Fire services want to bring fans, water monitors and hose into burning halls without sending crew in first.
We need a radio-controlled, battery-electric tracked carrier that takes our existing modules.

1. Payload: 625 kg.
2. Modules measure 1,200 x 800 mm. Their underside rides 360 mm above the ground, 10 mm higher ahead of the front pins, and nothing on the carrier may stand above 360 mm.
3. Each module has four feet, 20 x 16 mm, with soles 294 mm above the ground, and four cross pins of 20 mm diameter. Feet and pins lie 202 to 218 mm from the centre line. The front pins are 892 mm ahead of the rear pins, 31 mm above the soles; the rear pins are 22.5 mm above them. The feet are centred 128 mm behind the front pins and 90 mm ahead of the rear pins.
4. One person locks and releases a module without tools.
5. Stowed, the carrier stands on the floor space of a Euro pallet, 1,200 x 800 mm.
6. Empty mass: at most 450 kg, for our tail lifts.
7. It passes over debris 60 mm high and wades 200 mm deep. Electrics to IP67.
8. Fully loaded on firm, level ground: at least 4.5 km/h, and 8 km on a charge.
9. Fully loaded, it climbs a 22 degree ramp straight, parks on it, and turns on the spot on concrete.
10. It pulls, and can be towed, with 6.9 kN at nose and tail, through 1 t bow shackles (pin 11 mm, jaw 17 mm). Towing must work with a flat battery.
11. Modules and station chargers run on 48 V DC.
12. A stop button on the carrier, a stop by radio, and brakes that hold without power.
13. Volume: 60 a year. The maker is a sheet-metal and machining shop; the volume doesn't carry moulds or forming dies made for single parts.

## Design

**What a loaded ramp asks of each track**

I budget 375 kg for the empty carrier, so 1,000 kg moves. On 22 degrees the slope takes 9,810 x sin 22 = 3,675 N, and rolling at 5% of the weight about 490 N. At the track's cord radius of 126 mm that is 262 N m a sprocket.

Turning on the spot is harder. With friction of 0.7, 900 mm of track on the ground and 650 mm between tracks, each track must push 0.7 x 9,810 x 900 / (4 x 650) = 2,380 N, and 245 N more for rolling: 330 N m. The 6.9 kN pull sets the peak: 3,450 N a track, 435 N m.

**Sharing out 800 mm of width**

Two 150 mm tracks and a 396 mm hull leave 52 mm on each side for the joint between them. Tracks 200 mm wide would leave 2 mm. With the same joints they would need a hull only 296 mm wide, too narrow for the batteries, which are 353 mm long and lie across 388 mm of inner width.

The track is bought: rubber with steel links, 36 of 72 mm pitch. With eleven sprocket teeth the wheels stand 900 mm apart and the loop is 1,196 mm long with a new track, just inside the pallet.

Four 12 V, 95 Ah AGM batteries in series give 48 V and 4.56 kWh for 106 kg. Lithium cells would be lighter, but they need their own management and more protection from heat, and the mass limit doesn't force them.

**Two drives end to end in the tail**

One motor would need a steering gearbox with clutches and brakes for each side. I give each track its own motor and steer by speed difference. Each bought motor gives 1.38 kW at 3,000 rpm and 16.5 N m peak, through a 28:1 planetary reducer rated 450 N m. At 94% efficiency the sprocket gets about 116 N m continuously and 435 N m at peak. Ramp and pivot lie between the two, so they are short-time work.

The drives lie on one axis and end 21 mm from the middle. A 10 mm keel passes between them, which leaves 16 mm on each side; a third reducer stage longer than that would hit it. The keel ends as the rear tow lug.

The hub shaft, of 42CrMo4, runs in two taper roller bearings, one on each side of the sprocket's mid-plane. The sprocket is a plate of wear steel, screwed on so that it can be changed alone.

**Keeping track tension out of the hull**

Sprocket, rollers and idler could hang directly on the hull, but then the track's tension would load thin sheet. Instead each side has a welded track frame that closes this force within itself. It is a folded 5 mm channel between 6 mm side plates, with a 15 mm plate for the drive. The front is slotted for the idler and open below, which weakens it sideways, so channel and side plates are S355.

Three rollers a side carry 1.6 kN each. If one carries half the carrier, 4.9 kN, its 20 mm axle presses on two seats with 4.4 mm of effective length: 28 MPa. The seats are reamed in line after welding. I leave out suspension at walking pace; the ride is hard.

**When a stone gets into the track**

Full reverse pull loads the idler with twice 3,450 N, or 6.9 kN. A rigid tensioner would hold that, but a stone could then overload axle and frame. So a grease cylinder sets the tension, and a die spring of 226 N/mm sits between it and the idler's fork. Pressed 36 mm it holds 8.1 kN, so reversing doesn't move it. A stone pushes the fork back by up to 14 mm, at 11.3 kN.

Where the track runs onto sprocket and idler, it could draw a hand in: above the frame, 52 mm are open at the side. So each track frame carries two guards of 4 mm sheet, inside the track's outer edge, which end about 8 mm under the top run. Above the bottom run they leave 17 to 31 mm, so that a stone can lift the track and mud gets out. Three screws hold each guard, and it comes off before the track.

**A hull that wades**

At 60 a year, laser-cut and folded sheet fits the shop. Floor and both sides are one 4 mm blank, so the long lower edges are folds and need no sealing weld. The drives stand outside, in an open bay under the tail, and the batteries and control electronics stay in the closed hull.

Bolts through the walls have bonded seals, and the locks' screws end in closed weld nuts. The lowest opening for a fitting, the horn's, starts 226 mm above the ground. A foam gasket is squeezed from 3 to 2 mm under the two aluminium lids, and steel rings at the screws set that gap. A hose leads the batteries' charging gas out through a membrane.

**Holding the module**

Four folded ledges take 6,130 / 4 = 1.53 kN each from a centred load, with two gussets under every one. With the module's tail held about 3 degrees up, the front pins slide into fixed hooks; then the rear pins drop into U-shaped seats, where a sprung bolt closes over each. Four loose pins would also work, but they get lost. A pulled and turned handle parks in a notch, so one person can open both sides in turn.

The tow lug and the keel are 10 mm S355; an 11 mm shackle pin bears on them with 6,900 / (11 x 10) = 63 MPa.

**Power, cables and stopping**

Traction current runs in 25 mm² cable through a 125 A fuse, a key-operated master switch and a contactor to two controllers. These sit on aluminium angles that pass their heat into the hull's sides. Each motor lead leaves through a gland in the bay's roof and ends in a plug, with free length for tolerances between hull and track frame.

The stop button and the radio receiver act on a two-channel safety relay. It drops contactor and brakes, and disables the controllers. The spring-applied brake holds 15 x 28 = 420 N m at the sprocket, against 232 N m on the ramp. For towing, a hexagon key through the tail plate releases each brake, and a switch then keeps the carrier from driving.

**Assembly and service**

Each track unit is built on the bench, then bolted to the empty hull from inside with eight M12 bolts. Tracks, their guards, batteries, controllers and tray follow, then the lids. The price is access: batteries must come out before a track unit comes off, and a rear battery needs the tray and both cooling angles out first.

**Check against the brief**

- **Payload and module fit:** the fit is met by size, with 892 mm between the pins. The payload isn't shown: ledges and frames are to be worked out, then tested. A loaded pivot against a kerb may leave a small set in the frame's open nose, which needs thicker side plates.
- **Height:** 360 mm at the lids by size, with no margin. Weld distortion could lift the lids against the module, so they must sit lower by that much, still to be worked out; this is to be tested on the built hull.
- **Tool-free locking:** met: each handle is pulled 31 mm and turned by hand.
- **Floor space:** 800 mm wide, with no margin, so the outriggers must get shorter by the frames' tolerance. The length is met stowed with a new track, 1,196 mm. Missed with a badly worn one: the tensioner takes up wear by moving the idler forward, by up to 21 mm, and only 4 mm are free. Lock handles parked open reach about 5 mm past the pallet's edge, and a rear shackle pulled straight back reaches 23 mm past it.
- **Empty mass:** met, with 450 kg allowed. The budget is 375 kg; the parts add up to an estimated 396 kg, to be weighed. That raises the loaded mass, and the drive loads above, by about 2%.
- **Debris:** met, 69 mm under the reducers' flanges against 60 mm.
- **Wading and IP67:** to be tested on the closed hull, and on the motors and their plugs: these go under water in the open bay, and their IP69K rating covers jets, not immersion. Both need an IP67 rating as well.
- **Heat of the fire:** not shown. The buyer must name air temperature and time, so that electronics, seals and tracks can be worked out for them.
- **Speed:** met, 107 rpm x 0.792 m = 5.1 km/h against 4.5; rolling takes 31 of the 116 N m.
- **Range:** to be tested. With 60% of the charge usable and 80% efficiency, 8 km allows 985 N of resistance, a tenth of the weight.
- **Ramp and pivot:** the peak torque is enough, and parking is met, 420 against 232 N m. How long motors and controllers can give 262 to 330 N m isn't shown; their short-time ratings must be checked. Steering on the ramp at full load would ask about 540 N m, which the drives don't give.
- **Pull:** missed by about 0.5 kN under full load. The tracks push 6.9 kN at peak torque, if the ground gives friction of 0.7, but rolling takes 0.5 kN of it. Empty, the carrier has grip for less than 3 kN.
- **Towing with a flat battery:** the hand releases free the tracks, but the lugs' welds in the 4 mm walls are still to be worked out for 6.9 kN.
- **48 V, stops and brakes:** met: four 12 V batteries in series, both stops on the safety relay, spring-applied brakes.
- **Volume and tooling:** met; no part needs its own mould or die.

The tracks' sides are still open below and between the guards, ahead of the front guards and behind the sprockets' axes, so people must keep clear of moving tracks. Whether these places need guards too must be settled before release.

**Still to be drawn**

The model below doesn't have these changes yet, nor those named in the check, and all hold up its release. The buyer's answer on item 3 settles only the pull without a module.

1. Lower guards: the 17 to 31 mm above the bottom run still let fingers in where the track runs onto sprocket, idler and rollers. A flexible skirt has to close them along the whole frame, and still give way to stones and let mud out; how long it lasts there needs a trial.
2. Track: 35 links bring the idler 36 mm back, so a badly worn track ends at 1,196 - 36 + 21 = 1,181 mm. Fork, front roller and front guards must be rearranged, and 36 mm of ground contact are lost.
3. Pull: with rolling it takes 7.4 kN, or 466 N m a sprocket, so stronger motors and reducers, and friction of about 0.75. Empty, no drive can give it: does the buyer need the full pull without a module?

design.py (build123d, millimetres) builds the pieces and their assembly, and ends with product, the parts list, where each made piece names the folder of its shop programs. Its other words: bodies: what moves as one, the first standing still; joins: how the copies of a body hold; joints: a tree, each at 0 in the pose drawn; stops: copies that meet at the end of a range; couples: gears, screws, belts and cables; followers: pushed along until they touch; rolls: how it runs on the floor; springs: their two ends; cables: drawn only; order: each copy with the way it comes from, and how far; show: about six seconds of the product at work; along: threaded on before the wire is fixed; carries: the load of its use; yearly: how many are made in a year; spec: the ratings, loads, sizes and flows of such a product; drives: what moves each axis; tools: tool points with their payload. Part 1 of 4:

FILE: design.py
"""Radio-controlled tracked carrier, 1200 x 800 x 360. The nose points to -y, the robot's left is +x."""

import math

from build123d import *


SIDES = (1, -1)  # left, right
LOW = (Align.CENTER, Align.CENTER, Align.MIN)
HIGH = (Align.CENTER, Align.CENTER, Align.MAX)
FROM_EDGE = (Align.CENTER, Align.MIN)
CUT = Mode.SUBTRACT

# Sheet and plate gauges
THIN, SHEET, WALL, PLATE = 2, 3, 4, 6

# Rubber track 150 x 72 x 36
TRACK_X, TRACK_W, PITCH, LINKS, TEETH = 325, 150, 72, 36, 11
CORD_R = PITCH * TEETH / (2 * math.pi)
WHEEL_Y = PITCH * (LINKS - TEETH) / 4  # sprocket behind the middle, idler in front of it
AXIS_Z, PATH_R, BACK_R = 148, 116, 131
PATH_W, EDGE_R, TREAD_RIB, TREAD_START = 104, 121, 0.6, -10
BLOCK_TOP = [(17, -19), (40, -14), (66, 1), (66, 17), (40, 19), (17, 16)]
BLOCK_WAIST = [(14.5, -23.5), (41, -18.5), (69.9, -3.5), (69.9, 21), (41, 23.5), (14.5, 20.5)]
BLOCK_FOOT = [(8, -34), (42, -30), (74, -17), (74, 31), (42, 34), (8, 31)]
WAIST_R, FOOT_R = 137, 126
TREAD_RIBS = [(25, -16, 16), (35, -14, 17), (45, -10, 17), (55, -4, 17)]
FLANK_RIBS = [(5, 1), (9, 9), (13, 17)]  # fan out down each block's outer flank
DRIVE_HOLE, HORN_X, HORN_H = (26, 46), 18.5, 22

# Hull
HULL_X, FLOOR_Z, TOP_Z, DECK_Z = 198, 80, 348, 360
IN_X = HULL_X - WALL
FRONT_Y, BELLY_Y, BELLY_Z, REAR_Y = -506, -470, 150, 502
BAY_Y, ROOF_Z, LIP_Y = 378, 250, 404  # open drive bay under the tail
BAY_HALF, BAY_TOP = 64, 234  # the drive's way through the side
TUBE_W, TUBE_H, TUBE_Z, TUBES_Y = 40, 80, 156, (-233, 169)  # cross-members
FRAME_PAD, FRAME_BOLTS, DOWEL = (112, 112, 10), (76, 60), 10  # takes a track frame
BULKHEAD_Y, PARTITION_Z = -440, 302

# Deck
DECK_FRONT, SEAM_Y, SEAM_GAP, OPENING_X, DECK_RIM = -518, 169, 1, 179, 24
GASKET, GASKET_SEAT, LID_STOP = 3, 2, (5.3, 10)  # foam, free and as the rings round the screws leave it
LID_BAR_W, LID_TAB_X = 44, 166
LID_SCREW_X, LID_SCREW_EDGE, LID_SCREW_PITCH = 188, 11, 95
LIDS = {"front": (DECK_FRONT, SEAM_Y - SEAM_GAP / 2, 5), "rear": (SEAM_Y + SEAM_GAP / 2, REAR_Y, 3)}

# Nose
CHEEK_Y, CHEEK_W, CHEEK_LOW, CHEEK_TOP = -521, 45, 108, 358
CHEEK_SCREWS = [(13, 206), (13, 324)]
EAR_Z, EAR_L = (192, 338), 23  # the side's flange behind the cheek
NOSE_FOOT, NOSE_KNEE, NOSE_R, SHELF_ANGLE = (-524.5, 106), (-553, 273), 8, 28
NOSE_HALF, NOSE_SCREW = (187, 160), (141, 251)
TABS, TAB_W, TAB_L = 5, 36, 29
POCKET_W, POCKET_H, POCKET_D = 130, 65, 12
LUG_T, LUG_Y, LUG_Z, SHACKLE_HOLE = 10, -555, (116, 186), 12
FRONT_SHACKLE, REAR_SHACKLE = (-540, 129), (570, 127)
LIGHT_L, LIGHT_Z, CARRIER_D, CARRIER_H, LENS_D = 318, 313.5, 30, 25, 18
LIGHT_BOLT_X, BROW_SCREW, LENS_SCREW_X, LIGHT_CABLE_X = 100, (60, 7.5), 153, 138
LED_BOARD, LED_SCREWS_X, LIGHT_FLANGE = (288, 16), (-120, 0, 120), (16, 3)
BROW_TIP, BROW_TOP, BROW_HALF = -558, (-520, 358.5), 192
HORN_AT, BREATHER_AT, VENT_AT = (-80, 240), (80, 240), (182, 262)

# Side rails and module lock
RAIL_W, RAIL_Z, RAIL_MID, LEDGE_Z = 20, (262, 352), -20, 294
LONG_POCKET, SHORT_POCKET, POCKET_STEP, SEAT_START = 260, 80, 216, 305
FRONT_LEDGE, REAR_LEDGE, NOTCH_W = (165, (73, 127)), (195, (117, 177)), 10  # length, notches from the seat's start
RIM_STRIP = (100, 14)
RAIL_GAP, BRIDGE_W, BRIDGE_ARCH = POCKET_STEP - (LONG_POCKET + SHORT_POCKET) / 2, 14, 6
GUSSETS_Y, GUSSET_H = (55, 145), 27  # under each ledge
HOOK_T, HOOK_Y, HOOK_SCREWS = 15, -484, [(46, 24), (74, 11)]
LOCK_Y, LOCK_L, LOCK_H, SEAT_Y, SEAT_W, SEAT_Z = 388, 130, 58, 39, 22, 23
LOCK_SCREWS = [(52, 9), (122, 10), (122, 50)]
BOLT_Z, BOLT_D, BOLT_TAIL, SPRING_BORE, STROKE = 38, 10, 8, 14, 31
COLLAR_Y, COLLAR_L, CAP_SCREWS = 64, 5, (-11, -21)
HANDLE_T, HANDLE_L, HANDLE_H, HANDLE_UP, PIN_Y = 12, 54, 58, 10, 8
HANDLE_Y = LOCK_Y + LOCK_L + WALL + 1
FINGER_Y, FINGER_W, PARK_NOTCH = HANDLE_Y + STROKE - 1, 20, (HANDLE_T + 0.6, 2)  # the pulled and turned handle drops into its notch

# Tail
TAIL_Y, COWL_X, COWL_Z = 544, 74, (192, 252, 270)
GUARD_X, GUARD_Z, GUARD_CHAMFER, GUARD_WING = (62, 199), (222, 250), 40, 18
TAIL_STRIP, TAIL_STRIP_Z = (364, 18), 334
GUARD_BOLTS, GUARD_SCREWS_X, GUARD_SCREW_Y = [(183, 227), (88, 206)], (50, 160), 393
RIB_X, RIB_T, BAR_Z, BAR_X, BAR_D = 150, 8, 165, (96, 210), 24
KEEL_T, KEEL_LUG, TAIL_PLATE, RELEASE_AT = 10, 36, (104, 60), (32, 135)
HITCH_W, HITCH_Z, HITCH_T, HITCH_BOLT_Z, HITCH_BOLTS_X = 144, (205, 320), 8, 303, (-56, 0, 56)
HOOD_W, HOOD_Y, HOOD_Z, HOOD_SLOPE, HOOD_SCREWS_Y, HOOD_SCREW_Z = 116, 580, (152, 252), 30, (534, 556), 238
STOP_AT, KEY_AT, SOCKET_AT, SOCKET_SCREW, SOCKET_HOLE = (-100, 296), (-148, 303), (135, 298), 36, 34
AERIAL_X, AERIAL_Y, COAX_Z = 22, 546, 292

# Track frame
FRAME_Y, FRAME_Z, FRAME_SEAM, CHANNEL_T, CHANNEL_X, CHANNEL_LOW = (-438, 304), (62, 212), 160, 5, 52, 148
FRAME_X = CHANNEL_X + PLATE
CHANNEL_R = 1.5 * CHANNEL_T  # inside the folds, as S355 needs it
WINDOW_Y, WINDOW_Z, WINDOW = 135, 170, (100, 40)
ROLLERS_Y, ROLLER_D = (-243, 5, 215), 112
ROLLER_Z = AXIS_Z - PATH_R + ROLLER_D / 2
ROLLER_HALF, WAIST_HALF, WAIST_D, DISH_D, DISH = 50, 27, 62, 94, 10
ROLLER_BEARING, ROLLER_SEAT, ROLLER_SEAL = (20, 47, 14), 13, (30, 52, 7)  # 6204-2RS
AXLE_WASHER, AXLE_THREAD = (13, 30, 6), 24
AXLE_SEAT, SEAT_LEAD_IN = ROLLER_BEARING[0], 0.5  # H7, in both frame plates, under the washers
DRIVE_PLATE_T, DRIVE_PLATE_Y, STIFFENER_T, STIFFENER_Y = 15, 110, 10, (240, 400)
FLANGE, WELD_LEG = (104, 104, 15), 5
DOUBLER_L, DOUBLER_Z = 120, (106, 202)  # under each outrigger, the rear one in one piece with the drive plate
HORN_WAY = (28, 101)  # the frame's end leaves both rows of horns 47 to rise over a stone
SLIDE, SLIDE_SCREW, LIMITER = (200, 51, 20), 45, (8, 18, 6.5)

# Track guards on the frame's outer face, whose seams are ground flush under them: outline and screws, as (y, z).
# They clear the track even with the idler pushed back by a stone
TRACK_GUARDS = {"front": ([(-470, 62), (-290, 62), (-290, 258), (-450, 258), (-470, 254), (-492, 236), (-492, 110)], [(-385, 84), (-312, 84), (-312, 138)]),
                "rear": ([(240, 62), (382, 62), (405, 48), (470, 48), (470, 254), (450, 258), (240, 258)], [(254, 78), (290, 78), (290, 138)])}
TRACK_GUARD_SCREWS = [p for _, screws in TRACK_GUARDS.values() for p in screws]

# Idler and tensioner
IDLER_T, IDLER_HUB_D, IDLER_HALF, IDLER_PCD = 20, 66, 30, 84
IDLER_BEARING, IDLER_SEAT, IDLER_SEAL = (25, 52, 16.25, 13), 5.5, (35, 55, 7)  # 30205, back to back
IDLER_SPACER = IDLER_SEAT + 1.25
ARM_T, ARM_R, ARM_L, GUIDE, GUIDE_PLAY = 10, 26, 150, (110, 20, 10), 0.6
ARM_X = CHANNEL_X - GUIDE[2] - GUIDE_PLAY - ARM_T
ARM_SEAT, ARM_SEAT_D, ARM_SEAT_FLARE = 3, IDLER_BEARING[0], 5  # the axle's seat in each arm, H8, and the angle at which its flanks open
YOKE_T, ROD_D, ROD_NOSE, ROD_Z, TRAVEL, ROD_GUIDE_Y = 15, 25, 20, 172, 44, -70
RECOIL, RECOIL_SPRING, RECOIL_FREE, RECOIL_L, SPRING_SEAT = 14, (38, 63), 178, 142, (10, 20)  # ISO 10243; the seat's flange and spigot
THRUST_Y, THRUST_T, BARREL, BARREL_HEAD, SPIGOT = 187, 20, (48, 115), 25, (20, 17)  # the spigot's diameter, and across its flats
PISTON, PISTON_SOCKET, VALVE_Y = (32, 100), 15, 166
YOKE_Y, PISTON_Y = ARM_L - WHEEL_Y, THRUST_Y - BARREL_HEAD - TRAVEL - PISTON[1]

# Track drive; heights run outward from the drive plate's outer face
DRIVE_X = TRACK_X - FRAME_X
HUB_ANGLE, WHEEL_PCD, SPIGOT_D, DRUM_D, DRUM_FACE, DRUM_WALL = 68, 100, 56, 138, 119, 10
SPROCKET_T, TIP_R, DRUM_PCD = 20, 132, 156
DRUM_FOOT, HUB_FACE = FRAME_X + SPROCKET_T / 2, DRUM_FACE - DRUM_WALL
DRIVE_D, DRIVE_FLANGE_D, DRIVE_PCD, PILOT_D, PILOT_L, LEAD_IN = 120, 158, 142, 90, 21, 0.8
TAPER, CUPS, HUB_SEAL, CARRIER_END = (40, 68, 19, 14.5), (26, 60), (50, 72, 8), 88  # 32008
SHAFT_END, OUTPUT_Z, NUT_ROOM = -48, -66, 76
SPLINE_M, SPLINE_TEETH, SPLINE_ANGLE, SPLINE_SHIFT, SPLINE_D, SPLINE_L = 1, 33, 20, 0.8, 34.8, 30  # JIS D 2001, 35 x 33 x 1
REDUCER_L, RING_D, STAGES, MOTOR_L, MOTOR_PCD, MOTOR_SHAFT = 97, 100, (4, 7), 84, 144, 19
MOTOR_Z = -DRIVE_PLATE_T - REDUCER_L
BRAKE_Z = MOTOR_Z - MOTOR_L
OUTLET_AT, OUTLET_Y, PLUG_NOSE = (106, 172), 513, (28, 16, 9)  # the motor's receptacle faces the tail, under the cowl
PLUG_HEAD, PLUG_SCREWS, PLUG_THREAD = (50, 36, 22), [(-20, 0), (20, 0)], 10
GLAND_AT, POWER_GLAND, GLAND_BORE = (99, 430), 40, 34  # in the bay's roof
FEED_D, PHASE_D, SIGNAL_D = 9.5, 7, 5  # cables of 25 and 10 mm2, and a motor's two signal cables
PHASE_HOLES, SIGNAL_HOLES = [(k * 9, -5) for k in (-1, 0, 1)], [(k * 4.5, 5) for k in SIDES]  # in gland and plug: U, V, W; encoder, brake
RELEASE_Y, RELEASE_D, RELEASE_L, RELEASE_KEY = 513, 12, 11, 6  # the brake's hand release
RELEASE_FINGER, FINGER_AT = (3, 8), (4, -45)  # on the release's inner end: its radius and angle with the brake set
RELEASE_SWITCH, SWITCH_BUTTON = (5.8, 6.5, 12.8), (2.9, 0.6, 1.2)

# Batteries and electrics
BATTERY, MAT, POST, LUG_REACH = (353, 175, 190), 3, (145, 57), 24  # case L5, EN 50342, layout 0: seen from the posts' side, plus is on the right
POSITIVE, NEGATIVE = 1, -1
POLE_D, POLE_L, POLE_TAPER, POLE_FOOT = {POSITIVE: 19.5, NEGATIVE: 17.9}, 18, 1 / 9, 20  # the posts of EN 50342-2; their foot below the lid
BATTERIES_Y, BATTERY_Z = (-342, -124, 60, 279.5), FLOOR_Z + WALL + MAT
BATTERY_TOP, RAIL_T, RAIL_X, BATTERY_PLAY = BATTERY_Z + BATTERY[2], 8, (150, 187), 0.5
HOLD_L, HOLD_W, HOLD_T, POST_D, POST_GAP = 350, 60, 20, 20, 6  # a bar for each pair of batteries; its post ends short of it, so that the bolt draws it onto their lids
HOLD_Z, PAD_L, VENT_D = BATTERY_TOP + MAT, 125, 6  # degassing port
HOLD_TOP = HOLD_Z + HOLD_T
CLIP, CLIP_X = (10, 10, 1.2, 13), 22  # cable, width, band, reach of the screw
SIGNAL_CLIPS_Y, FEED_CLIPS_Y = ((-165, 40, 160), (-165, -60)), ((40, 160), (-165,))  # on the front and the rear bar, from its bolt
TRAY_T, TRAY_X, TRAY_Y, TRAY_HOLE = 5, 70, (150, 396), 22  # the hole lets a socket onto the rear bar's bolt
TRAY_SPACER = (5.3, 10, PARTITION_Z - HOLD_TOP)
TRAY_Z, TAIL_FLOOR = PARTITION_Z + TRAY_T, ROOF_Z + WALL
BAR_SCREWS, FLANGE_SCREWS = [(s * 22, TUBES_Y[1]) for s in SIDES], [(s * 56, 390) for s in SIDES]
TRAY_SCREWS = BAR_SCREWS + FLANGE_SCREWS
COOLER, COOLER_T, COOLER_AT = (120, 250, 50), 8, (170, 291)  # an angle on each side of the hull, between the rear batteries' posts and 27 clear of their clamps
COOLER_STUDS, COOLER_SINK = [(y, 36) for y in (-110, -84, 84, 110)], 11  # beyond the controller's ends; the countersinks on the hull's side clear the studs' flanges by 1.25 all round
CONTROLLER, CONTROLLER_AT, CONTROLLER_HOLES, CONTROLLER_Z = (100, 140, 32), (126, COOLER_AT[0]), (88, 128), COOLER_AT[1] + COOLER_T
MODULE, MODULE_Y, MODULE_PITCH, MODULE_HOLES = (38, 60, 26), 240, 44, 72
BOARD, BOARD_Y, BOARD_HOLES, STANDOFF = (120, 80), 326, (110, 70), 12
BOARD_Z = PARTITION_Z + STANDOFF
PLUGS = {"supply": (40, -33), "light": (CLIP_X, -33), "horn": (CLIP_X, -24), "stop B": (-12.5, -33), "stop A": (-28, -33), "receiver": (-42, -33), "left CAN": (52, -12), "right CAN": (-52, -12),
         "left brake": (42, 33), "socket": (26, 33), "socket relay": (11, 33), "contactor": (-20, 33), "right brake": (-42, 33)}
SWITCHGEAR_Y, SWITCHGEAR_HOLES, RELAY_HOLES, FUSE_HOLES = 438, 66, 44, 122
CONTACTOR_AT, BRANCHES_AT, MINUS_AT, RELAY_AT, FUSE_AT = (-39, SWITCHGEAR_Y), (12, SWITCHGEAR_Y), (53, SWITCHGEAR_Y), (160, 430), (-8, -320)
FEEDS_X, FEED_Z = (MINUS_AT[0], -108), BATTERY_TOP + 5.5

HEX = {8: (13, 5.3), 12: (18, 7.5)}  # across flats, head height
CAP = {3: (5.5, 2.5), 4: (7, 3), 5: (8.5, 4), 6: (10, 5), 8: (13, 6), 10: (16, 8)}  # head, socket
BUTTON = {8: (14, 4.4)}
WELD_NUT = {5: (9, 4.2), 6: (10, 5), 8: (14, 6.5)}  # DIN 928: side, height
BONDED_SEAL = {8: (8.7, 10.6, 14, 1), 12: (13.7, 16, 22, 1.5)}  # bore, where the rubber meets the steel, outside, thickness
SEALED_HOLE = {8: 8.4, 12: 13}  # under a bonded seal
STUD_HOLE, STUD_RELIEF = 6.6, (9, 1.5)  # for an M5 weld stud; room for its flange and splash ring
PANEL_SEAL, PANEL_SEAT = 1, 0.8  # flat rubber, free and fitted
WASHER = {5: (5.3, 10, 1), 6: (6.4, 12, 1.6), 8: (8.4, 16, 1.6), 12: (13, 24, 2.5)}
CLEAR = {3: 3.4, 4: 4.5, 5: 5.5, 6: 6.6, 8: 9, 10: 11, 12: 13.5}
SINK = 2.24  # head of ISO 10642 over its thread


def at(x=0, y=0, z=0, axis=(0, 0, 1), toward=None):
    """A place whose z points along axis, and whose x points toward."""
    return Location(Plane((x, y, z), toward or ((0, 1, 0) if axis[0] else (1, 0, 0)), axis))


def along_x(x, y=0, z=0, way=1):
    return at(x, y, z, (way, 0, 0))


def along_y(x, y, z, way=-1):
    return at(x, y, z, (0, way, 0), (-way, 0, 0))


def polar(r, angle):
    return r * math.cos(math.radians(angle)), r * math.sin(math.radians(angle))


def bolt_circle(pcd, count, start=0):
    return [polar(pcd / 2, start + 360 * k / count) for k in range(count)]


def corners(w, h):
    return [(a * w / 2, b * h / 2) for a in SIDES for b in SIDES]


def setback(angle, r):
    return r * math.tan(math.radians(abs(angle) / 2))


def holes(plane, places, d, depth, sink=0):
    """Holes from the plane down into the piece; sink is the diameter of a 90 degree countersink."""
    with Locations(*[plane.location * Pos(*p) for p in places]):
        Cylinder(d / 2, depth, align=HIGH, mode=CUT)
        if sink:
            Cone(d / 2, sink / 2, (sink - d) / 2, align=HIGH, mode=CUT)


def flat(plane, outline, t, mode=Mode.ADD):
    """A flat of sheet, t thick, on the plane."""
    with BuildSketch(plane) as sketch:
        Polygon(*outline, align=None)
    extrude(sketch.sketch, t, dir=plane.z_dir, mode=mode)


def span(x0, x1, y0, y1):
    return [(x0, y0), (x1, y0), (x1, y1), (x0, y1)]


def bend(plane, edge, heading, width, angle, t, r=None):
    """Folds the sheet that lies on the plane up (or down) at an edge. Gives the flange's plane, whose y runs away from the bend."""
    start = plane.location * Pos(*edge) * Rot(0, 0, heading - 90)
    pivot = t + (r or t) if angle > 0 else -(r or t)
    with BuildSketch(Plane(start * Rot(90, 0, 0))) as section:
        Rectangle(width, t, align=FROM_EDGE)
    revolve(section.sketch, Axis((0, 0, pivot), (angle, 0, 0)).located(start), abs(angle))
    return Plane(start * Pos(0, 0, pivot) * Rot(angle, 0, 0) * Pos(0, 0, -pivot))


def strip(line, width, t, r=None, x=0):
    """A folded strip whose one face follows the (y, z) line, with the metal on its left. Gives each flat's plane."""
    runs = [(b[0] - a[0], b[1] - a[1]) for a, b in zip(line, line[1:])]
    turns = [math.degrees(math.atan2(a[0] * b[1] - a[1] * b[0], a[0] * b[0] + a[1] * b[1])) for a, b in zip(runs, runs[1:])]
    backs = [0, *[setback(a, (r or t) + t * (a > 0)) for a in turns], 0]
    planes = [Plane((x, *p), (1, 0, 0), (0, -dz, dy)) for p, (dy, dz) in zip(line, runs)]
    for k, plane in enumerate(planes):
        end = math.hypot(*runs[k]) - backs[k + 1]
        flat(plane, span(-width / 2, width / 2, backs[k], end), t)
        if k < len(turns):
            bend(plane, (0, end), 90, width, turns[k], t, r)
    return planes


def turned(*profile):
    """Revolves a half section of (diameter, z) or (diameter, z, chamfer) corners about z."""
    points, outline = [Vector(p[0] / 2, p[1]) for p in profile], []
    for k, p in enumerate(points):
        ends = (points[k - 1], points[(k + 1) % len(points)])
        outline += [p + (q - p).normalized() * profile[k][2] for q in ends] if len(profile[k]) > 2 else [p]
    with BuildSketch(Plane.XZ) as section:
        Polygon(*outline, align=None)
    revolve(section.sketch, Axis.Z)


def hexagon(across, height, z=0):
    with BuildSketch(Plane.XY.offset(z)) as sketch:
        RegularPolygon(across / 2, 6, major_radius=False)
    return sketch.sketch, height


# ---------------------------------------------------------------- hull

def frame_bolts(y):
    return [(y + a, TUBE_Z + b) for a, b in corners(*FRAME_BOLTS)]


def rail_bolts(start, places):
    return [(start + y, LEDGE_Z + z) for y, z in places]


def make_hull_tub():
    floor, side = Plane.XY.offset(FLOOR_Z), Plane.YZ.offset(IN_X)
    half, foot, end = HULL_X - 2 * WALL, FLOOR_Z + 2 * WALL, WHEEL_Y - BAY_HALF
    ear_y = CHEEK_Y + WALL * math.sqrt(2) + setback(45, 2 * WALL)
    lock_end, bolt_z, lock_top = LOCK_Y + LOCK_L, LEDGE_Z + BOLT_Z, LEDGE_Z + LOCK_H
    finger = [(lock_end, FINGER_W / 2 + 4), (FINGER_Y, FINGER_W / 2), (FINGER_Y, PARK_NOTCH[0] / 2), (FINGER_Y - PARK_NOTCH[1], PARK_NOTCH[0] / 2)]
    with BuildPart() as tub:
        flat(floor, [(0, BELLY_Y), (half, BELLY_Y), (half, end), (half - 8, end), (half - 8, LIP_Y), (0, LIP_Y)], WALL)
        bend(floor, (half, (BELLY_Y + end) / 2), 0, end - BELLY_Y, 90, WALL)
        with BuildSketch(side):
            Polygon((BELLY_Y, foot), (end, foot), (end, BAY_TOP), (WHEEL_Y + BAY_HALF, BAY_TOP), (WHEEL_Y + BAY_HALF, 120), (TAIL_Y, 126),
                    (TAIL_Y, COWL_Z[1]), (REAR_Y, COWL_Z[2]), (REAR_Y, LEDGE_Z - 6), (lock_end, LEDGE_Z),
                    *[(y, bolt_z - z) for y, z in finger], *[(y, bolt_z + z) for y, z in reversed(finger)], (lock_end, lock_top), (REAR_Y, lock_top), (REAR_Y, TOP_Z),
                    (FRONT_Y - 3, TOP_Z), (FRONT_Y - 3, EAR_Z[1]), (ear_y, EAR_Z[1]), (ear_y, CHEEK_LOW), align=None)
        extrude(amount=WALL, dir=side.z_dir)
        mid, high = (EAR_Z[1] + CHEEK_LOW) / 2, EAR_Z[1] - CHEEK_LOW
        ear = bend(side, (ear_y, mid), 180, high, -45, WALL)
        flat(ear, [(high / 2, 0), (high / 2, EAR_L), (EAR_Z[0] - mid, EAR_L), (-high / 2, 2), (-high / 2, 0)], WALL)
        holes(Plane(cheek_place(1)), cheek_screws(1), CLEAR[5], WALL)
        holes(side.offset(WALL), rail_bolts(HOOK_Y, HOOK_SCREWS), SEALED_HOLE[8], WALL)
        holes(side.offset(WALL), rail_bolts(LOCK_Y, LOCK_SCREWS), CLEAR[6], WALL)
        holes(side.offset(WALL), [p for y in TUBES_Y for p in frame_bolts(y)], SEALED_HOLE[12], WALL)
        holes(floor.offset(WALL), [(x, GUARD_SCREW_Y) for x in GUARD_SCREWS_X], CLEAR[5], WALL)
        mirror(about=Plane.YZ)
    return tub.part


def clear_corners(plane, t):
    """Clips a wall's two lower corners for the tub's bends."""
    for s in SIDES:
        flat(plane, [(s * IN_X, 0), (s * (IN_X - WALL), 0), (s * IN_X, 5)], t, CUT)


def make_front_wall():
    with BuildPart() as wall:
        upright, belly = strip([(FRONT_Y, TOP_Z), (FRONT_Y, BELLY_Z), (BELLY_Y + WALL, FLOOR_Z + WALL)], 2 * IN_X, WALL)
        clear_corners(Plane((0, BELLY_Y + WALL, FLOOR_Z + WALL), (-1, 0, 0), belly.z_dir), WALL)
        face = Plane(along_y(0, FRONT_Y, 0))
        holes(face, [(s * LIGHT_BOLT_X, LIGHT_Z) for s in SIDES], SEALED_HOLE[8], WALL)
        holes(face, [(LIGHT_CABLE_X, LIGHT_Z), BREATHER_AT, VENT_AT], 12.5, WALL)
        holes(face, [HORN_AT], 28.5, WALL)
    return wall.part


def make_rear_wall():
    with BuildPart() as wall:
        lower, roof, upper = strip([(BAY_Y, FLOOR_Z + WALL), (BAY_Y, ROOF_Z), (REAR_Y, ROOF_Z), (REAR_Y, TOP_Z)], 2 * IN_X, WALL)
        clear_corners(lower, WALL)
        inside, top = Plane(along_y(0, REAR_Y - WALL, 0)), Plane.XY.offset(TAIL_FLOOR)
        holes(inside, [STOP_AT, KEY_AT], 22.3, WALL)
        flat(inside.offset(-WALL), span(KEY_AT[0] - 1.7, KEY_AT[0] + 1.7, KEY_AT[1], KEY_AT[1] + 13), WALL, CUT)  # keeps the key switch from turning
        holes(inside, [SOCKET_AT], SOCKET_HOLE, WALL)
        holes(inside, [(x, HITCH_BOLT_Z) for x in HITCH_BOLTS_X], SEALED_HOLE[8], WALL)
        holes(inside, [(s * AERIAL_X, COAX_Z) for s in SIDES], 12.5, WALL)
        holes(top, [(s * GLAND_AT[0], GLAND_AT[1]) for s in SIDES], POWER_GLAND + 0.3, WALL)
    return wall.part


def ear_holes(place, pitch):
    return [(place[0], place[1] + s * pitch / 2) for s in SIDES]


TAIL_STUDS = [p for place in (CONTACTOR_AT, BRANCHES_AT, MINUS_AT) for p in ear_holes(place, SWITCHGEAR_HOLES)] + ear_holes(RELAY_AT, RELAY_HOLES)


def make_cross_tube(length=2 * IN_X):
    with BuildPart() as tube:
        with BuildSketch(Plane.YZ):
            RectangleRounded(TUBE_W, TUBE_H, 2 * WALL)
            RectangleRounded(TUBE_W - 2 * WALL, TUBE_H - 2 * WALL, WALL, mode=CUT)
        extrude(amount=length / 2, both=True)
        holes(Plane(at(z=-TUBE_H / 2, axis=(0, 0, -1))), [(0, 0)], 6, WALL)  # vent
    return tube.part


def make_bulkhead():
    high = PARTITION_Z - FLOOR_Z - WALL
    with BuildPart() as wall:
        flat(Plane.XY, span(-IN_X, IN_X, 0, high), SHEET)
        clear_corners(Plane.XY, SHEET)
        holes(Plane.XY.offset(SHEET), [(s * 95, high / 2) for s in SIDES], 110, SHEET)
        holes(Plane.XY.offset(SHEET), [(VENT_AT[0], VENT_AT[1] - FLOOR_Z - WALL)], 10, SHEET)
    return wall.part


def make_partition():
    with BuildPart() as wall:
        high = PARTITION_Z - TAIL_FLOOR
        strip([(TRAY_Y[1] + 2 - BAY_Y, high), (0, high), (0, 0)], 2 * IN_X, SHEET)
        holes(Plane(along_y(0, 0, -TAIL_FLOOR)), [(x, FEED_Z) for x in FEEDS_X], 14, SHEET)
        holes(Plane.XY.offset(high), [(x, y - BAY_Y) for x, y in FLANGE_SCREWS], CLEAR[5], SHEET)
    return wall.part


# ---------------------------------------------------------------- deck

def deck_outline(y0, y1):
    a, b = 5 * (y0 == DECK_FRONT), 10 * (y1 == REAR_Y)
    half = [(HULL_X - a, y0), (HULL_X, y0 + a), (HULL_X, y1 - b), (HULL_X - b, y1)]
    return list(dict.fromkeys(half + [(-x, y) for x, y in reversed(half)]))


def lid_screws(lid):
    y0, y1, count = LIDS[lid]
    sides = [(s * LID_SCREW_X, y0 + 35 + k * (y1 - y0 - 70) / (count - 1)) for s in SIDES for k in range(count)]
    return sides + [(k * LID_SCREW_PITCH, y) for y in (y0 + LID_SCREW_EDGE + 12 * (y0 == DECK_FRONT), y1 - LID_SCREW_EDGE - 2 * (y1 == REAR_Y)) for k in (-1, 0, 1)]


ALL_LID_SCREWS = [p for lid in LIDS for p in lid_screws(lid)]


def on_lid_bar(place):
    return abs(place[1] - SEAM_Y) < LID_BAR_W / 2


def make_deck_frame():
    front, rear = FRONT_Y + DECK_RIM - 4, REAR_Y - DECK_RIM
    with BuildPart() as frame:
        with BuildSketch():
            Polygon(*deck_outline(DECK_FRONT, REAR_Y), align=None)
            with Locations((0, (front + rear) / 2)):
                RectangleRounded(2 * OPENING_X, rear - front, 8, mode=CUT)
        extrude(amount=PLATE)
        holes(Plane.XY.offset(PLATE), [p for p in ALL_LID_SCREWS if not on_lid_bar(p)], 5, PLATE)  # M5
    return frame.part


def make_lid_tab():
    with BuildPart() as tab:
        with BuildSketch():
            with Locations((IN_X - LID_TAB_X, 0)):
                Rectangle(IN_X - LID_TAB_X + 12, LID_BAR_W - 8, align=(Align.MAX, Align.CENTER))
        extrude(amount=PLATE)
        holes(Plane.XY.offset(PLATE), [(0, 0)], 5, PLATE)  # M5
    return tab.part


def make_lid_bar():
    with BuildPart() as bar:
        Box(2 * OPENING_X - 1.2, LID_BAR_W, PLATE, align=LOW)
        top = Plane.XY.offset(PLATE)
        holes(top, [(x, y - SEAM_Y) for x, y in ALL_LID_SCREWS if on_lid_bar((x, y))], 5, PLATE)  # M5
        holes(top, [(s * LID_TAB_X, 0) for s in SIDES], 6, PLATE, 5 * SINK)
    return bar.part


def make_lid(lid):
    with BuildPart() as sheet:
        flat(Plane.XY, deck_outline(*LIDS[lid][:2]), WALL)
        holes(Plane.XY.offset(WALL), lid_screws(lid), 6, WALL, 5 * SINK)
    return sheet.part


def make_lid_gasket():
    """One piece under both lids, so that it closes the seam between them and the ends of the lid bar."""
    with BuildPart() as gasket:
        with BuildSketch():
            Polygon(*deck_outline(DECK_FRONT, REAR_Y), align=None)
            for front, rear in ((DECK_FRONT + 33, SEAM_Y - LID_BAR_W / 2), (SEAM_Y + LID_BAR_W / 2, REAR_Y - DECK_RIM)):
                with Locations((0, (front + rear) / 2)):
                    RectangleRounded(2 * OPENING_X, rear - front, 8, mode=CUT)
            with Locations(*ALL_LID_SCREWS):
                Circle(LID_STOP[1] / 2, mode=CUT)
        extrude(amount=GASKET)
    return gasket.part


# ---------------------------------------------------------------- nose

NOSE_L = math.dist(NOSE_FOOT, NOSE_KNEE)
NOSE_LEAN = math.degrees(math.atan2(NOSE_FOOT[0] - NOSE_KNEE[0], NOSE_KNEE[1] - NOSE_FOOT[1]))
NOSE_TURN = 90 + NOSE_LEAN - SHELF_ANGLE
NOSE = at(0, *NOSE_FOOT, (0, 1, 0), (-1, 0, 0)) * Rot(-NOSE_LEAN, 0, 0)  # on the nose plate's face: y up the slope, z into the nose


def up_nose(z):
    return (z - NOSE_FOOT[1]) / math.cos(math.radians(NOSE_LEAN))


NOSE_SCREWS = [(s * NOSE_SCREW[0], up_nose(NOSE_SCREW[1])) for s in SIDES]
NOSE_TOP = NOSE_L - setback(NOSE_TURN, NOSE_R + WALL)


def cheek_place(side):
    """Behind the cheek: x runs along it from the hull's corner (against it on the left), y up, z outward."""
    return at(side * HULL_X, CHEEK_Y, 0, (side, -1, 0), (1, side, 0)) * Pos(0, 0, -WALL)


def make_cheek(side):
    outline = [(0, CHEEK_LOW), (7, CHEEK_LOW), (CHEEK_W, NOSE_KNEE[1] - 2), (CHEEK_W, LIGHT_Z + 16), (3, CHEEK_TOP), (0, CHEEK_TOP)]
    with BuildPart() as cheek:
        flat(Plane.XY, [(-side * u, z) for u, z in outline], WALL)
        holes(Plane.XY.offset(WALL), cheek_screws(side), 6, WALL, 5 * SINK)
    return cheek.part


def cheek_screws(side):
    return [(-side * u, z) for u, z in CHEEK_SCREWS]


def make_nose_plate():
    foot_turn = 90 - NOSE_LEAN
    low, wing = setback(foot_turn, NOSE_R + WALL), NOSE_HALF[0] - POCKET_W / 2
    with BuildPart() as plate:
        with BuildSketch():
            Polygon((NOSE_HALF[0] - 2, low), (NOSE_HALF[1], NOSE_TOP), (-NOSE_HALF[1], NOSE_TOP), (2 - NOSE_HALF[0], low), align=None)
            RectangleRounded(POCKET_W, 2 * POCKET_H, 5, mode=CUT)
            Rectangle(LUG_T + 1.5, 2 * up_nose(LUG_Z[1] + 3), mode=CUT)
        extrude(amount=WALL)
        for k in range(TABS):
            tab = bend(Plane.XY, ((2 * k / (TABS - 1) - 1) * (NOSE_HALF[1] - TAB_W / 2), NOSE_TOP), 90, TAB_W, NOSE_TURN, WALL, NOSE_R)
            flat(tab, span(-TAB_W / 2, TAB_W / 2, 0, TAB_L), WALL)
        for s in SIDES:
            foot = bend(Plane.XY, (s * (POCKET_W + wing - 2) / 2, low), -90, wing - 2, foot_turn, WALL, NOSE_R)
            flat(foot, span(1 - wing / 2, wing / 2 - 1, 0, 30), WALL)
        holes(Plane(at(axis=(0, 0, -1), toward=(-1, 0, 0))), NOSE_SCREWS, 6, WALL, 5 * SINK)
    return plate.part


def make_nose_pocket():
    """Lies on its back, with the three walls rising toward the nose plate."""
    wall = (POCKET_D - THIN * (1 - math.sqrt(0.5))) * math.sqrt(2)
    reach = (wall + THIN) * math.sqrt(0.5)
    half, high, slot = POCKET_W / 2 - reach, POCKET_H - reach, LUG_T / 2 + 0.75
    with BuildPart() as pocket:
        with BuildSketch():
            Polygon(*span(-half, half, 0, high), align=None)
            Polygon(*span(2 - half, half - 2, -6, 0), align=None)
            with Locations((0, up_nose(LUG_Z[0]) - 4)):
                Rectangle(2 * slot, high, align=FROM_EDGE, mode=CUT)
        extrude(amount=THIN)
        flare = wall * math.sqrt(0.5)
        for s in SIDES:
            side = bend(Plane.XY, (s * half, high / 2), 90 - 90 * s, high, 45, THIN)
            flat(side, [(s * high / 2, 0), (s * (high / 2 - NOSE_R - WALL), wall), (-s * (high / 2 + flare), wall), (-s * high / 2, 0)], THIN)
            w = half - slot
            top = bend(Plane.XY, (s * (slot + w / 2), high), 90, w, 45, THIN)
            flat(top, [(-s * w / 2, 0), (-s * w / 2, wall), (s * (w / 2 + flare), wall), (s * w / 2, 0)], THIN)
    return pocket.part


def make_nose_beam():
    """The red shelf under the tabs; drawn from the nose plate's back."""
    inner = NOSE_TOP + setback(NOSE_TURN, NOSE_R)
    knee = (NOSE * Pos(0, inner, WALL)).position
    shelf = (FRONT_Y - knee.Y - WALL * math.sin(math.radians(SHELF_ANGLE))) / math.cos(math.radians(SHELF_ANGLE)) - setback(NOSE_TURN, NOSE_R)
    with BuildPart() as beam:
        flat(Plane.XY, span(-NOSE_HALF[1], NOSE_HALF[1], NOSE_TOP - 32, NOSE_TOP), WALL)
        top = bend(Plane.XY, (0, NOSE_TOP), 90, 2 * NOSE_HALF[1], NOSE_TURN, WALL)
        flat(top, span(-NOSE_HALF[1], NOSE_HALF[1], 0, shelf), WALL)
        holes(Plane.XY.offset(WALL), NOSE_SCREWS, CLEAR[5], WALL)
    return beam.part


def make_tow_lug():
    """Spans the front wall from the floor to the nose beam, which share the pull."""
    foot, back, top = (BELLY_Y + WALL - 2.6, FLOOR_Z + WALL + 4.3), FRONT_Y - 26, 288.9
    with BuildPart() as lug:
        with BuildSketch() as outline:
            Polygon((LUG_Y, LUG_Z[0]), (FRONT_Y + 3, LUG_Z[0]), (foot[0] - 12, foot[1]), foot, (FRONT_Y, BELLY_Z), (FRONT_Y, top),  # behind the nose plate
                    (back, top - (FRONT_Y - back) * math.tan(math.radians(SHELF_ANGLE))), (back, LUG_Z[1]), (LUG_Y + 8, LUG_Z[1]), align=None)
            fillet(outline.vertices().sort_by(Axis.X)[:2], 5)
            with Locations(FRONT_SHACKLE):
                Circle(SHACKLE_HOLE / 2, mode=CUT)
        extrude(amount=LUG_T)
    return lug.part


BROW_ANGLE = math.degrees(math.atan2(BROW_TOP[1] - LIGHT_Z - CARRIER_H / 2, BROW_TOP[0] - BROW_TIP))


def make_brow():
    """Its foot lies on z = 0, on the light carrier; y = 0 is the hull's front."""
    back, tip = setback(180 - BROW_ANGLE, 2 * THIN), BROW_TIP - FRONT_Y
    slope = (BROW_TOP[0] - BROW_TIP) / math.cos(math.radians(BROW_ANGLE)) - back
    with BuildPart() as brow:
        flat(Plane.XY, span(-LIGHT_L / 2, LIGHT_L / 2, tip + back, -1), THIN)
        face = bend(Plane.XY, (0, tip + back), -90, LIGHT_L, 180 - BROW_ANGLE, THIN)
        flat(face, [(-LIGHT_L / 2, 0), (LIGHT_L / 2, 0), (BROW_HALF, slope), (-BROW_HALF, slope)], THIN)
        holes(Plane.XY.offset(THIN), [(s * BROW_SCREW[0], -BROW_SCREW[1]) for s in SIDES], CLEAR[4], THIN)
    return brow.part


def make_light_carrier():
    """z = 0 lies on the hull, z points forward."""
    with BuildPart() as bar:
        Box(LIGHT_L, CARRIER_H, CARRIER_D, align=LOW)
        front, back = Plane.XY.offset(CARRIER_D), Plane(at(axis=(0, 0, -1)))
        holes(back, [(s * LIGHT_BOLT_X, 0) for s in SIDES], 8, 18)  # M8
        holes(back, [(LIGHT_CABLE_X, 0)], 12, CARRIER_D)  # M12 x 1.5, for the light's socket
        holes(back, [(LIGHT_CABLE_X, 0)], LIGHT_FLANGE[0] + 2, LIGHT_FLANGE[1] + PANEL_SEAT)
        holes(front, [(x, 0) for x in LED_SCREWS_X], 3, 9)  # M3
        holes(back, [(s * LENS_SCREW_X, 0) for s in SIDES], CLEAR[4], CARRIER_D, 4 * SINK)
        holes(Plane(along_y(0, CARRIER_H / 2, BROW_SCREW[1], 1)), [(s * BROW_SCREW[0], 0) for s in SIDES], 4, 11)  # M4
    return bar.part


LENS_ROOM, LENS_CORNER, LENS_THREAD = (294, 19, 14), 5.5, 12


def make_light_cover():
    with BuildPart() as cover:
        Box(LIGHT_L, CARRIER_H - 1, LENS_D, align=LOW)
        with BuildSketch():
            RectangleRounded(*LENS_ROOM[:2], LENS_CORNER)
        extrude(amount=LENS_ROOM[2], mode=CUT)
        holes(Plane(at(axis=(0, 0, -1))), [(s * LENS_SCREW_X, 0) for s in SIDES], 4, LENS_THREAD)  # M4
    return cover.part


def make_light_board():
    with BuildPart() as board:
        Box(*LED_BOARD, 1.6, align=LOW)
        holes(Plane.XY.offset(1.6), [(x, 0) for x in LED_SCREWS_X], 3.2, 1.6)
    return board.part


# ---------------------------------------------------------------- side rails and module lock

def make_rail_pocket(length):
    """A shallow upright channel; z = 0 lies on the hull's side, y runs along the hull."""
    high, mid = RAIL_Z[1] - RAIL_Z[0], sum(RAIL_Z) / 2
    with BuildPart() as pocket:
        strip([(length / 2, 0), (length / 2, RAIL_W), (-length / 2, RAIL_W), (-length / 2, 0)], high, SHEET)
        face = Plane.XY.offset(RAIL_W)
        holes(face, [(LEDGE_Z - 3 - mid, s * (length / 2 - 17)) for s in SIDES], 8, SHEET)
        if length == LONG_POCKET:
            holes(face, [(334 - mid, s * 98) for s in SIDES], 16, SHEET)
            for k in (-1, 0, 1):
                flat(face.offset(-SHEET), span(LEDGE_Z - 9 - mid, LEDGE_Z - 6 - mid, k * 70 - 27, k * 70 + 27), SHEET, CUT)
    return pocket.part


def make_ledge(ledge, hand):
    """A seat for the module. x runs from the seat's start, y = 0 is its top, z = 0 its outer face; hand -1 gives the mirror image."""
    length, notches = ledge
    top, low, deep = -2 * SHEET, RAIL_Z[0] - LEDGE_Z, RAIL_W - 2 * SHEET
    face = Plane.XY.offset(-SHEET)
    stops = [0, *[n + s * NOTCH_W / 2 for n in notches for s in (-1, 1)], length - (6 if ledge == FRONT_LEDGE else 0)]
    with BuildPart() as seat:
        flat(face, span(0, length, low, top), SHEET)
        for a, b in zip(stops[::2], stops[1::2]):
            bend(face, ((a + b) / 2, top), 90, b - a, -90, SHEET)
        shelf = Plane((0, -SHEET, -2 * SHEET), (1, 0, 0), (0, 1, 0))
        flat(shelf, [(0, 0), (length + 2, 0), (length + 16, deep), (0, deep)] if ledge == FRONT_LEDGE else span(0, length, 0, deep), SHEET)
        if ledge == FRONT_LEDGE:
            nose = bend(face, (length, (low + top) / 2), 0, top - low, -45, SHEET)
            flat(nose, span((low - top) / 2, (top - low) / 2, 0, 22.5), SHEET)
        if hand < 0:
            mirror(about=Plane.YZ, mode=Mode.REPLACE)
    return seat.part


def make_ledge_end():
    with BuildPart() as plate:
        Box(RAIL_W, RAIL_Z[1] - RAIL_Z[0], SHEET)
    return plate.part


def make_ledge_gusset():
    """x = 0 lies on the hull's side, y = 0 under the ledge's top."""
    wide = RAIL_W - SHEET
    with BuildPart() as gusset:
        flat(Plane.XY.offset(-SHEET / 2), [(0, 0), (0, -GUSSET_H), (4, -GUSSET_H), (wide, -12), (wide, -4), (wide - 4, 0)], SHEET)
    return gusset.part


def make_rail_bridge():
    """Closes the gap between two pockets at the ledges' height; y = 0 lies on the hull's side."""
    with BuildPart() as bridge:
        with BuildSketch():
            with BuildLine():
                Polyline((RAIL_GAP / 2, BRIDGE_W), (RAIL_GAP / 2, 0), (-RAIL_GAP / 2, 0), (-RAIL_GAP / 2, BRIDGE_W), (SHEET - RAIL_GAP / 2, BRIDGE_W))
                ThreePointArc((SHEET - RAIL_GAP / 2, BRIDGE_W), (0, BRIDGE_W - BRIDGE_ARCH), (RAIL_GAP / 2 - SHEET, BRIDGE_W))
                Line((RAIL_GAP / 2 - SHEET, BRIDGE_W), (RAIL_GAP / 2, BRIDGE_W))
            make_face()
        extrude(amount=SHEET, dir=(0, 0, 1))
    return bridge.part


def make_rim_strip():
    with BuildPart() as bar:
        Box(*RIM_STRIP, SHEET, align=LOW)
    return bar.part


def make_module_hook():
    with BuildPart() as hook:
        with BuildSketch():
            Polygon((0, 0), (108, 0), (108, 9), (101, 17), (68, 23), (52, 50), (43, 56), (4, 56), (4, 46), (19, 43), (19, 19), (0, 15), align=None)
            with Locations((19, 31)):
                Circle(12, mode=CUT)  # takes the module's front pin
        extrude(amount=HOOK_T)
        holes(Plane.XY.offset(HOOK_T), HOOK_SCREWS, 8, HOOK_T)  # M8
    return hook.part


def make_lock_block():
    """Countersunk on both faces, so that it serves either side."""
    with BuildPart() as block:
        with BuildSketch():
            Polygon((0, 0), (LOCK_L, 0), (LOCK_L, LOCK_H), (SEAT_Y + SEAT_W / 2 + 3, LOCK_H), (SEAT_Y + SEAT_W / 2, LOCK_H - 10), (SEAT_Y + SEAT_W / 2, SEAT_Z),
                    (SEAT_Y - SEAT_W / 2, SEAT_Z), (SEAT_Y - SEAT_W / 2, LOCK_H - 10), (SEAT_Y - SEAT_W / 2 - 3, LOCK_H), (10, LOCK_H), (0, LOCK_H - 8), align=None)
            with Locations((SEAT_Y, SEAT_Z)):
                Circle(SEAT_W / 2, mode=CUT)  # takes the module's rear pin
        extrude(amount=RAIL_W / 2, both=True)
        for s in SIDES:
            holes(Plane(at(z=s * RAIL_W / 2, axis=(0, 0, s))), [(y, s * z) for y, z in LOCK_SCREWS], CLEAR[6], RAIL_W, 6 * SINK)
        rear = Plane.YZ.offset(LOCK_L)
        holes(rear, [(BOLT_Z, 0)], BOLT_D, LOCK_L)
        holes(rear, [(BOLT_Z, 0)], SPRING_BORE, LOCK_L - COLLAR_Y)
        holes(rear, [(BOLT_Z + z, 0) for z in CAP_SCREWS], 4, 12)  # M4
    return block.part


def make_lock_cap():
    low, top = CAP_SCREWS[-1] - 7, LOCK_H - BOLT_Z
    with BuildPart() as cap:
        with BuildSketch():
            with Locations((0, low)):
                RectangleRounded(RAIL_W, top - low, 2, align=FROM_EDGE)
        extrude(amount=WALL)
        holes(Plane.XY.offset(WALL), [(0, 0)], BOLT_TAIL + 0.6, WALL)
        holes(Plane.XY.offset(WALL), [(0, z) for z in CAP_SCREWS], CLEAR[4], WALL, 4 * SINK)
    return cap.part


BOLT_TIP, BOLT_END = SEAT_Y - SEAT_W / 2 - 5.5, HANDLE_Y - LOCK_Y + 15


def make_lock_bolt():
    """z = 0 is the lock block's front; its shoulder meets the cap at the end of the stroke."""
    d, collar = BOLT_D - 0.1, SPRING_BORE - 0.4
    with BuildPart() as bolt:
        turned((0, BOLT_TIP), (d, BOLT_TIP, 1.5), (d, COLLAR_Y), (collar, COLLAR_Y, 0.5), (collar, COLLAR_Y + COLLAR_L), (d, COLLAR_Y + COLLAR_L),
               (d, LOCK_L - STROKE), (BOLT_TAIL - 0.05, LOCK_L - STROKE), (BOLT_TAIL - 0.05, BOLT_END, 0.5), (0, BOLT_END))
        holes(Plane.YZ.offset(BOLT_TAIL), [(0, HANDLE_Y - LOCK_Y + PIN_Y)], 3, 2 * BOLT_TAIL)
    return bolt.part


SPRING_OD, SPRING_WIRE, SPRING_FREE, SPRING_L = 13, 1, 80, LOCK_L - COLLAR_Y - COLLAR_L

def make_lock_spring():
    with BuildPart() as spring:
        Cylinder(SPRING_OD / 2, SPRING_L, align=LOW)
        Cylinder(SPRING_OD / 2 - SPRING_WIRE, SPRING_L, align=LOW, mode=CUT)
    return spring.part


def make_lock_handle():
    """The bolt's axis is x."""
    low = HANDLE_UP - HANDLE_H
    with BuildPart() as handle:
        with BuildSketch() as loop:
            Polygon((0, low + 8), (HANDLE_L, low), (HANDLE_L, HANDLE_UP - 6), (20, HANDLE_UP), (0, HANDLE_UP), align=None)
            fillet(loop.vertices().group_by(Axis.X)[-1], 9)
            Polygon((9, low + 16), (HANDLE_L - 9, low + 10), (HANDLE_L - 9, -4), (24, -1), (20, -10), (9, -10), align=None, mode=CUT)
        extrude(amount=HANDLE_T / 2, both=True)
        holes(Plane(along_x(0, way=-1)), [(0, 0)], BOLT_TAIL, 17)
        holes(Plane.XY.offset(HANDLE_T / 2), [(PIN_Y, 0)], 3, HANDLE_T)
    return handle.part


# ---------------------------------------------------------------- tail

def make_tail_cowl(side):
    with BuildPart() as cowl:
        strip([(TAIL_Y, COWL_Z[0]), (TAIL_Y, COWL_Z[1]), (REAR_Y + 1.6, COWL_Z[2])], IN_X - COWL_X, WALL, x=side * (IN_X + COWL_X) / 2)
        holes(Plane(along_y(0, TAIL_Y - WALL, 0)), [(side * x, z) for x, z in GUARD_BOLTS], CLEAR[8], WALL)
    return cowl.part


def make_keel():
    """Runs between the two drives and ends as the rear tow lug."""
    y, z = REAR_SHACKLE
    with BuildPart() as keel:
        with BuildSketch() as outline:
            Polygon((BAY_Y, FLOOR_Z + WALL), (LIP_Y, FLOOR_Z + WALL), (REAR_Y, z - KEEL_LUG / 2 + 3), (y + 14, z - KEEL_LUG / 2 + 3), (y + 14, z + KEEL_LUG / 2), (TAIL_Y - 10, z + KEEL_LUG / 2),
                    (REAR_Y, HITCH_Z[0] - 10), (REAR_Y, ROOF_Z), (BAY_Y + 6, ROOF_Z), (BAY_Y, ROOF_Z - 6), align=None)
            fillet(outline.vertices().group_by(Axis.X)[-1], 13)
            with Locations(REAR_SHACKLE):
                Circle(SHACKLE_HOLE / 2, mode=CUT)
        extrude(amount=KEEL_T)
    return keel.part


def make_tail_plate():
    with BuildPart() as plate:
        with BuildSketch():
            RectangleRounded(*TAIL_PLATE, 6)
            with Locations((0, KEEL_LUG / 2)):
                Rectangle(KEEL_T + 0.6, KEEL_LUG - 2.4, align=(Align.CENTER, Align.MAX), mode=CUT)  # hangs on the keel
        extrude(amount=PLATE)
        holes(Plane.XY.offset(PLATE), [(s * RELEASE_AT[0], RELEASE_AT[1] - REAR_SHACKLE[1]) for s in SIDES], CLEAR[10], PLATE)  # let a hexagon key through to the brakes
    return plate.part


def make_tail_strip():
    """Runs across the tail, under the deck's edge."""
    with BuildPart() as bar:
        with BuildSketch():
            RectangleRounded(*TAIL_STRIP, 3)
        extrude(amount=PLATE)
    return bar.part


GUARD_Y = TAIL_Y + WALL


def make_guard(side):
    x0, x1 = GUARD_X
    low, relief = FLOOR_Z - WALL, 2 * WALL
    with BuildPart() as guard:
        _, slope, upright = strip([(BAY_Y + 3, low), (GUARD_Y - GUARD_CHAMFER, low), (GUARD_Y, low + GUARD_CHAMFER), (GUARD_Y, GUARD_Z[1])], x1 - x0, WALL, x=(x0 + x1) / 2)
        for plane, end in ((slope, GUARD_CHAMFER * math.sqrt(2) - relief), (upright, GUARD_Z[1] - low - GUARD_CHAMFER)):
            wing = bend(plane, ((x1 - x0) / 2, (relief + end) / 2), 0, end - relief, 45, WALL)  # turns in round the hull's side
            flat(wing, span((relief - end) / 2, (end - relief) / 2, 0, GUARD_WING), WALL)
        flat(Plane.XY.offset(low), [(x0, BAY_Y + 3), (x0, GUARD_Y - GUARD_CHAMFER - 20), (12, WHEEL_Y + 15), (12, BAY_Y + 3)], WALL)
        face = Plane(along_y(0, TAIL_Y, 0))
        flat(face.offset(-WALL), [(x0, GUARD_Z[0]), (x1, GUARD_Z[1]), (x0, GUARD_Z[1])], WALL, CUT)
        flat(face.offset(-WALL), span(RIB_X + 9, RIB_X + 25, 129, 151), WALL, CUT)
        holes(face, GUARD_BOLTS, CLEAR[8], WALL)
        holes(face, [(RIB_X + 20 + 13 * k, 178 + 11 * n) for k in range(2) for n in range(4)], 6, WALL)
        holes(face, [(RIB_X - 15 - 12 * k, 178 + 11 * n + 2 * k) for k in range(4) for n in range(3) if k < 3 or n == 0], 6, WALL)
        holes(Plane(at(z=low, axis=(0, 0, -1))), [(x, -GUARD_SCREW_Y) for x in GUARD_SCREWS_X], 6, WALL, 5 * SINK)
        if side < 0:
            mirror(about=Plane.YZ, mode=Mode.REPLACE)
    return guard.part


def make_guard_rib():
    """x = 0 lies on the guard's face."""
    knee = FLOOR_Z - WALL + GUARD_CHAMFER
    with BuildPart() as rib:
        with BuildSketch():
            Polygon((0, knee), (-34, knee - 34), (-28, knee - 40), (4, knee - 34), (16, knee - 20), (10, knee - 14), (2, knee - 20), (-2, knee - 16), (16, knee), (16, 182),
                    (36, 198), (36, 216), (28, 224), (0, 224), align=None)
            with Locations((22, 208)):
                Circle(6, mode=CUT)
            with Locations((8, BAR_Z)):
                Rectangle(10, RIB_T + 0.6, align=(Align.MIN, Align.CENTER), mode=CUT)
        extrude(amount=RIB_T / 2, both=True)
    return rib.part


def make_guard_bar():
    """Halved over the rib; x = 0 is the rib's middle."""
    with BuildPart() as bar:
        with BuildSketch() as outline:
            Polygon(*span(BAR_X[0] - RIB_X, BAR_X[1] - RIB_X, 0, BAR_D), align=None)
            fillet(outline.vertices().group_by(Axis.Y)[-1], 12)
            Rectangle(RIB_T + 0.6, 8.4, align=FROM_EDGE, mode=CUT)
        extrude(amount=RIB_T / 2, both=True)
    return bar.part


def make_hitch_plate():
    half, (low, top) = HITCH_W / 2, HITCH_Z
    with BuildPart() as plate:
        with BuildSketch() as outline:
            Polygon((half - 16, low), (half, low + 22), (half, top), (-half, top), (-half, low + 22), (16 - half, low), align=None)
            fillet(outline.vertices().group_by(Axis.Y)[-1], 7)
        extrude(amount=HITCH_T)
        holes(Plane.XY.offset(HITCH_T), [(x, HITCH_BOLT_Z) for x in HITCH_BOLTS_X], CLEAR[8], HITCH_T)
        holes(Plane.XY.offset(HITCH_T), [(s * AERIAL_X, COAX_Z) for s in SIDES], 18, HITCH_T)
    return plate.part


BRACKET_Z, BRACKET_HALF = (HITCH_Z[0] + 3, HOOD_Z[1] - 2), HOOD_W / 2 - SHEET - 0.3


def make_hitch_bracket():
    """z = 0 lies on the hitch plate; x runs upward."""
    half, deep, mid = BRACKET_HALF, HOOD_Y - REAR_Y - HITCH_T - 12, sum(BRACKET_Z) / 2
    with BuildPart() as bracket:
        strip([(-half, deep), (-half, 0), (half, 0), (half, deep)], BRACKET_Z[1] - BRACKET_Z[0], CHANNEL_T)
        for s in SIDES:
            holes(Plane(at(0, s * half, 0, (0, s, 0))), [(HOOD_SCREW_Z - mid, -s * (y - REAR_Y - HITCH_T)) for y in HOOD_SCREWS_Y], CLEAR[8], CHANNEL_T)
    return bracket.part


def make_hitch_hood():
    """z = 0 is its outer rear face; y is the height above the floor."""
    half, (low, top), deep = HOOD_W / 2 - 2 * SHEET, HOOD_Z, HOOD_Y - REAR_Y - HITCH_T - 3
    rise = HOOD_SLOPE * math.sqrt(0.5)
    with BuildPart() as hood:
        with BuildSketch():
            Polygon(*span(-half, half, low, top), align=None)
            with Locations((3, top - 14)):
                Rectangle(68, 11, mode=CUT)
            with Locations((8, top - 33)):
                Rectangle(28, 10, mode=CUT)
            with Locations((-39, top - 14), (-39, top - 35)):
                Circle(3, mode=CUT)
        extrude(amount=SHEET)
        slope = bend(Plane.XY, (0, top), 90, 2 * half, 45, SHEET)
        flat(slope, span(-half, half, 0, HOOD_SLOPE), SHEET)
        roof = bend(slope, (0, HOOD_SLOPE), 90, 2 * half, 45, SHEET)
        flat(roof, span(-half, half, 0, deep - rise - 2 * SHEET), SHEET)
        for s in SIDES:
            bend(Plane.XY, (s * half, (low + top) / 2), 90 - 90 * s, top - low, 90, SHEET)
            cheek = Plane.YZ.offset(s * (HOOD_W - SHEET) / 2 - SHEET / 2)
            flat(cheek, [(low, 2 * SHEET), (top, 2 * SHEET), (top + rise + 3, rise + 6), (top + rise + 3, deep), (low + 45, deep), (low, 30)], SHEET)
            holes(cheek.offset(SHEET), [(HOOD_SCREW_Z, HOOD_Y - y) for y in HOOD_SCREWS_Y], CLEAR[8], SHEET)
    return hood.part


def make_aerial_shelf():
    with BuildPart() as shelf:
        with BuildSketch() as outline:
            Polygon(*span(-AERIAL_X - 16, AERIAL_X + 16, REAR_Y + 1 - AERIAL_Y, 16), align=None)
            fillet(outline.vertices().group_by(Axis.Y)[-1], 12)
        extrude(amount=SHEET)
        holes(Plane.XY.offset(SHEET), [(s * AERIAL_X, 0) for s in SIDES], 10.3, SHEET)
    return shelf.part


# ---------------------------------------------------------------- track frame

def window_cut():
    with BuildSketch() as window:
        with Locations((WINDOW_Y, WINDOW_Z)):
            RectangleRounded(*WINDOW, 8)
    return window.sketch


def make_frame_channel():
    """y runs along the track; both legs have the window, so that it serves either side."""
    length, mid = FRAME_Y[1] - FRAME_Y[0], sum(FRAME_Y) / 2
    web, half = Plane.XY.offset(FRAME_Z[1] - CHANNEL_T), CHANNEL_X - CHANNEL_T - CHANNEL_R
    with BuildPart() as channel:
        with BuildSketch(web):
            Polygon(*span(-half, half, *FRAME_Y), align=None)
            with Locations((0, FRAME_Y[0])):
                SlotOverall(2 * 150, IDLER_T + 10, rotation=90, mode=CUT)  # for the idler
        extrude(amount=CHANNEL_T)
        for s in SIDES:
            leg = bend(web, (s * half, mid), 90 - 90 * s, length, -90, CHANNEL_T, CHANNEL_R)
            flat(leg, span(-length / 2, length / 2, 0, FRAME_Z[1] - CHANNEL_T - CHANNEL_R - CHANNEL_LOW), CHANNEL_T)
        with BuildSketch(Plane.YZ):
            with Locations((WINDOW_Y, WINDOW_Z + WINDOW[1] / 2)):
                RectangleRounded(WINDOW[0], 2 * WINDOW[1], 8, align=(Align.CENTER, Align.MAX))
        extrude(amount=CHANNEL_X, both=True, mode=CUT)
        holes(web.offset(CHANNEL_T), [(0, s * SLIDE_SCREW) for s in SIDES], CLEAR[6], CHANNEL_T)
    return channel.part
